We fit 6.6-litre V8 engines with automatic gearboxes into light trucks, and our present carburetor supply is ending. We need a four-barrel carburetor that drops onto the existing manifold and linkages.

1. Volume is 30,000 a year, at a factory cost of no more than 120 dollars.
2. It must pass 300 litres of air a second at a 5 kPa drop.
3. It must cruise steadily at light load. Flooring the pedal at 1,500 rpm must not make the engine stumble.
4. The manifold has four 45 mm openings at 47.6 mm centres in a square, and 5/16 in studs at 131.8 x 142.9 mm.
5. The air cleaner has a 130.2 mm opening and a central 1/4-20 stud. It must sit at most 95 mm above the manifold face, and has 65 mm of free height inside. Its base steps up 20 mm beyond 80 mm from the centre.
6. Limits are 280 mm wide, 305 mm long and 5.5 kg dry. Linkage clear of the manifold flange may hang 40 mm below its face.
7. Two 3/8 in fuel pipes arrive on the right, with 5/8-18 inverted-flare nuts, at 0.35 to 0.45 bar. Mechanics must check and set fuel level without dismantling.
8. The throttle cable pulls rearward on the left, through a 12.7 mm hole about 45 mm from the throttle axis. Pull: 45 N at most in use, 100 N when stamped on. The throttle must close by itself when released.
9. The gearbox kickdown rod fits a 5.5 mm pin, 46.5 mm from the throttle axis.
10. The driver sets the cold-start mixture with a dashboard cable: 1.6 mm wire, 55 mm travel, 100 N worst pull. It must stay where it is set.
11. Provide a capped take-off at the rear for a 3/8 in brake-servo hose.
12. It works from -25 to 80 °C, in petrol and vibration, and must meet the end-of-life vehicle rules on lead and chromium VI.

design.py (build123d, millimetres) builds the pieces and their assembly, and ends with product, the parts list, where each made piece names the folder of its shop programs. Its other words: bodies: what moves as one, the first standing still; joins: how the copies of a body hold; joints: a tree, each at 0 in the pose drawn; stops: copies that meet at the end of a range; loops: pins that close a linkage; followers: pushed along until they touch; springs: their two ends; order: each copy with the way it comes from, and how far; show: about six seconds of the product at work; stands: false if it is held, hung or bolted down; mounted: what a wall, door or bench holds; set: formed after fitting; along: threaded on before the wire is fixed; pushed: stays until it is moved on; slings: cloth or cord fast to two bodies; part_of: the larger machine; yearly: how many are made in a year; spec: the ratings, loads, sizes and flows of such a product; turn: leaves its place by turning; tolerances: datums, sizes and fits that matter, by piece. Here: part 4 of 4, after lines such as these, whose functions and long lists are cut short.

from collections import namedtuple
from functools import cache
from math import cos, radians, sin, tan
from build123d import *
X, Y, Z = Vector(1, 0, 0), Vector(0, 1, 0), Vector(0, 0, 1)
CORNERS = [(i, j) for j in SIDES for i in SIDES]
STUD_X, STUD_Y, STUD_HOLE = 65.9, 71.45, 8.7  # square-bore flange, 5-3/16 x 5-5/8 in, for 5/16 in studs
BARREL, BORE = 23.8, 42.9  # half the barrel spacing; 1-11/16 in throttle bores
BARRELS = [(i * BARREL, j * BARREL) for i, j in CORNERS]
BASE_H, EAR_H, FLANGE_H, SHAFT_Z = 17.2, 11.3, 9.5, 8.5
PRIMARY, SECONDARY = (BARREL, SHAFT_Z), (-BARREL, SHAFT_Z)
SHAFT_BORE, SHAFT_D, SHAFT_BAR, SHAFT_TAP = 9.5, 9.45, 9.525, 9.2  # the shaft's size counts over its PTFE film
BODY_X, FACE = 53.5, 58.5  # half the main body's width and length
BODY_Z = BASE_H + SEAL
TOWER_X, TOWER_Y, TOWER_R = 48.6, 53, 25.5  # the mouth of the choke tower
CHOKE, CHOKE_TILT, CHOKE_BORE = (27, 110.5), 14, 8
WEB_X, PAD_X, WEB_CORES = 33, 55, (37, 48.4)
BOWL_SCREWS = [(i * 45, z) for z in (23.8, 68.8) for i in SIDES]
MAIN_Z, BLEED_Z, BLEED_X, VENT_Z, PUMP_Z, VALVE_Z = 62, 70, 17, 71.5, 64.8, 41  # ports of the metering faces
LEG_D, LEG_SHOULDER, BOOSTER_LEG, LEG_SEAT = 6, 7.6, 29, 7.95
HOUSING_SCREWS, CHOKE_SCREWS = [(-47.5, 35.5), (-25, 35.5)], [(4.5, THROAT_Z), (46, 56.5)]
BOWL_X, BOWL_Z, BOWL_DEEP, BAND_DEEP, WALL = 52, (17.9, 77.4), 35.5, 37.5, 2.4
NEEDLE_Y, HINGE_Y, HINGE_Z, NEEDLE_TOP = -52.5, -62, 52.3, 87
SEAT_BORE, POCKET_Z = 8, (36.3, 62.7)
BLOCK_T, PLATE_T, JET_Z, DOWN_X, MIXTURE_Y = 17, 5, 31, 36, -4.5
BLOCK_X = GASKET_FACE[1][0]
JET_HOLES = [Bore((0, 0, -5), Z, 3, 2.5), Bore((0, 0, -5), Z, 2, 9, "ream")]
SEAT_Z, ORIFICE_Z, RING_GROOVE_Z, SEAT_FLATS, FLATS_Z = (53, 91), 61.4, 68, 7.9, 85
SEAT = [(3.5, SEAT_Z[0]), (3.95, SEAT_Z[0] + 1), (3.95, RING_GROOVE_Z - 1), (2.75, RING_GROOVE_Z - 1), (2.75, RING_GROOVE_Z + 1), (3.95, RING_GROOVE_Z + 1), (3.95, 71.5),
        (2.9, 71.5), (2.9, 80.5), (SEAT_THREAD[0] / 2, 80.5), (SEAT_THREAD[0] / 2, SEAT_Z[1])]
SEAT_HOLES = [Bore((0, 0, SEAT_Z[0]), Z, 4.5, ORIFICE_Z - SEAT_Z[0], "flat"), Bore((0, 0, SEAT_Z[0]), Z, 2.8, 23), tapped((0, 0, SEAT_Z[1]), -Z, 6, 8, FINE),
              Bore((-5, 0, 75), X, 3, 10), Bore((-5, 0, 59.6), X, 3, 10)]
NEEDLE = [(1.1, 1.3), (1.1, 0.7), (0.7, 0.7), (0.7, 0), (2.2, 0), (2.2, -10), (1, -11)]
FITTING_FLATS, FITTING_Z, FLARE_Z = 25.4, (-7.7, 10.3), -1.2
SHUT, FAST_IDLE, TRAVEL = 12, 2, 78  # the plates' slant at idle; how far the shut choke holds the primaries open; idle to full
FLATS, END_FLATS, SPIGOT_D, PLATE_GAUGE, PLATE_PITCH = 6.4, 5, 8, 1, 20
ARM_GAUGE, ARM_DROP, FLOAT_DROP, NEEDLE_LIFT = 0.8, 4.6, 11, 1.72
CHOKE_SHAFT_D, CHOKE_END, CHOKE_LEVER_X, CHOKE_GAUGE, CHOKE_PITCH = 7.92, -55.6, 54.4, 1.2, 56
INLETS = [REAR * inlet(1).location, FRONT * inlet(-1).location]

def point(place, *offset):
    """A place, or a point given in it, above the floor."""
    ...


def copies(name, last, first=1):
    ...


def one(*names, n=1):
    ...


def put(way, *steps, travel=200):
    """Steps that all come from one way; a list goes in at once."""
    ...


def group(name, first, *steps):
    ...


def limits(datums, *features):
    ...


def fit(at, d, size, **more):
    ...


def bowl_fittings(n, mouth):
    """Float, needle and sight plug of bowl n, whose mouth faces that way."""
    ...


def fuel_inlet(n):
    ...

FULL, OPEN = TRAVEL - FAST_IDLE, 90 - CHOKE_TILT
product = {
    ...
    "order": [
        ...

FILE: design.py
        group("diaphragm unit", "Diaphragm housing-1", *put(-Z, "Diaphragm rod-1"),
              *put(Z, *one("Rod nut", "Diaphragm plate", "Secondary diaphragm"), "Diaphragm plate-2", *one("Lock nut", "Secondary spring", "Diaphragm lid", "Cable bracket"),
                   copies("Spring washer", 4), copies("Lid screw", 4)),
              *put(-Z, "Square nut-1"), *put(X, *one("Cable clamp", "Clamp screw")), *put(-X, "O-ring-3")),
        *put(X, "@diaphragm unit", copies("Spring washer", 6, 5), copies("Housing screw", 2), "@cable lever", "Spindle nut, thread lock-1"), *put(-Y, "Rod clip-1"),
        *put(-Y, *one("Face gasket", "Metering plate"), copies("Metering screw, thread lock", 6)),
        group("rear bowl", "Secondary bowl-1", *bowl_fittings(1, Y)), *put(-Y, "@rear bowl", copies("Bowl washer", 4), copies("Rear bowl screw", 4)),

        group("metering block", "Metering block-1", *put(Y, copies("Main jet", 2)), *put(-Y, *one("Valve washer", "Power valve")),
              *put(X, *one("Mixture O-ring", "Mixture screw")), *put(-X, *one("Mixture O-ring", "Mixture screw", n=2))),
        group("pump diaphragm", "Diaphragm plate-3", *put(Z, "Pump diaphragm-1", "Diaphragm plate-4", "Pump rivet-1")),

        group("pump cover", "Pump cover-1", *put(-Z, "Pump lever-1"), *put(Y, "Pump pin-1")),
        group("front bowl", "Primary bowl-1", *put(-Z, *one("Umbrella valve", "Pump spring"), "@pump diaphragm", "@pump cover", copies("Cover screw, thread lock", 4)), *bowl_fittings(2, -Y)),
        *put(Y, "Face gasket-2", "@metering block", "Bowl gasket-1", "@front bowl", copies("Bowl washer", 8, 5), copies("Front bowl screw", 4)),
        group("pump arm", "Pump arm-1", *put(-Z, *one("Override spring", "Override screw")), *put(Z, "Lock nut-2")), *put(Z, "@pump arm", travel=20), *put(-X, "Pivot screw, thread lock-1"),
        *fuel_inlet(1), *fuel_inlet(2),
    ],
    "show": [
        {"move": {"choke": OPEN, "float 1": FLOAT_DROP, "float 2": FLOAT_DROP}, "seconds": 1.2},
        {"move": {"throttle": FULL, "secondary": 0}, "seconds": 1.3},
        {"move": {"throttle": FULL, "secondary": TRAVEL}, "seconds": 1.2},
        {"move": {"throttle": FULL, "secondary": 0}, "seconds": 0.8},
        {"move": {"throttle": 0, "secondary": 0}, "seconds": 0.8},
        {"move": {"choke": 0}, "seconds": 0.8},
    ],
    "tolerances": {
        "Throttle body": limits([(STUD_X, STUD_Y + 7, 0), (BARREL, BARREL, 3), (-BARREL, BARREL, 3)], {"at": (0, 0, BASE_H), "place": 0.1},
                                *(fit((*at, 3), BORE, "H8", position=0.1) for at in BARRELS), *(fit((0, *at), SHAFT_BORE, "H7", ra=0.8) for at in (PRIMARY, SECONDARY))),
        "Main body": limits([(50, 20, BODY_Z), (0, FACE, BODY_Z + 4), (PAD_X, CHOKE_SCREWS[1][0] + 3, CHOKE_SCREWS[1][1])], fit((TOWER_X + 1, *CHOKE), CHOKE_BORE, "H8"),
                            *(fit((i * BARREL, j * (FACE - 8), MAIN_Z), LEG_D, "H7") for i, j in CORNERS)),
        **dict.fromkeys(("Primary bowl", "Secondary bowl"), limits([(BOWL_X - 1, 0, HINGE_Z), *((x, -BOWL_DEEP, z) for x, z in BOWL_SCREWS[:2])],
                                                                   fit((0, NEEDLE_Y, RING_GROOVE_Z), SEAT_BORE, "H8", ra=0.8))),
        "Metering block": limits([(42, 0, 50), *((x, -2, z) for x, z in BOWL_SCREWS[:2])], {"at": (BLOCK_X - 2, -BLOCK_T, 50), "place": 0.1}),
        **dict.fromkeys(("Primary shaft", "Secondary shaft"), limits([(SHAFT_D / 2, 0, 0), (0, -PLATE_GAUGE / 2, BARREL)], fit((SHAFT_D / 2, 0, 0), SHAFT_D, "h7", ra=0.4))),
        "Choke shaft": limits([(0, CHOKE_SHAFT_D / 2, 0)], fit((0, CHOKE_SHAFT_D / 2, 0), CHOKE_SHAFT_D, "h8", ra=0.8)),
        "Booster": limits([(LEG_D / 2, 4 - BOOSTER_LEG, 0)], fit((LEG_D / 2, 4 - BOOSTER_LEG, 0), LEG_D + 0.04, "h9")),
        "Needle seat": limits([(SEAT[1][0], 0, 64)], fit((SEAT[1][0], 0, 64), 2 * SEAT[1][0], "h9"), fit((0, 0, SEAT_Z[0] + 2), SEAT_HOLES[0].d, "H11"), fit((0, 0, 65), SEAT_HOLES[1].d, "H11")),
        "Inlet needle": limits([(NEEDLE[-2][0], 0, -5)], fit((NEEDLE[-2][0], 0, -5), 2 * NEEDLE[-2][0], "h9", ra=0.8)),
        "Main jet": limits([(4, 0, 0)], fit((0, 0, 0), JET_HOLES[1].d, "H8")),  # holds the flow within 1.5 %
    },
    "spec": {
        "size": [250, 275, 157], "grams": 4000, "use": "vehicle", "celsius": [-30, 90],
        "mates": [["Throttle body-1", f"holes {2 * STUD_X} x {2 * STUD_Y}"], ["Main body-1", "1/4-20"], *([copy, "5/8-18"] for copy in copies("Inlet fitting", 2))],
        "work": [{"drive": "throttle", "by": "foot", "out": "pump", "travel": 3.2, "newtons": 20}, {"drive": "cable lever", "by": "hand", "out": "choke", "travel": 75, "newtons": 100}],
        "loads": [{"joint": "throttle", "newtons": 100}, {"joint": "cable lever", "newtons": 100}],
        "flows": [
            {"of": "petrol", "bar": 0.48, "in": point(INLETS[0], 0, 0, FITTING_Z[1] - 2), "out": point(Pos(BARREL, -BARREL - 8, MAIN_Z)),
             "open": {"float 1": 0}, "shut": {"float 1": FLOAT_DROP}, "bore": 1},  # the ring round the needle's tip
        ],
    },
}
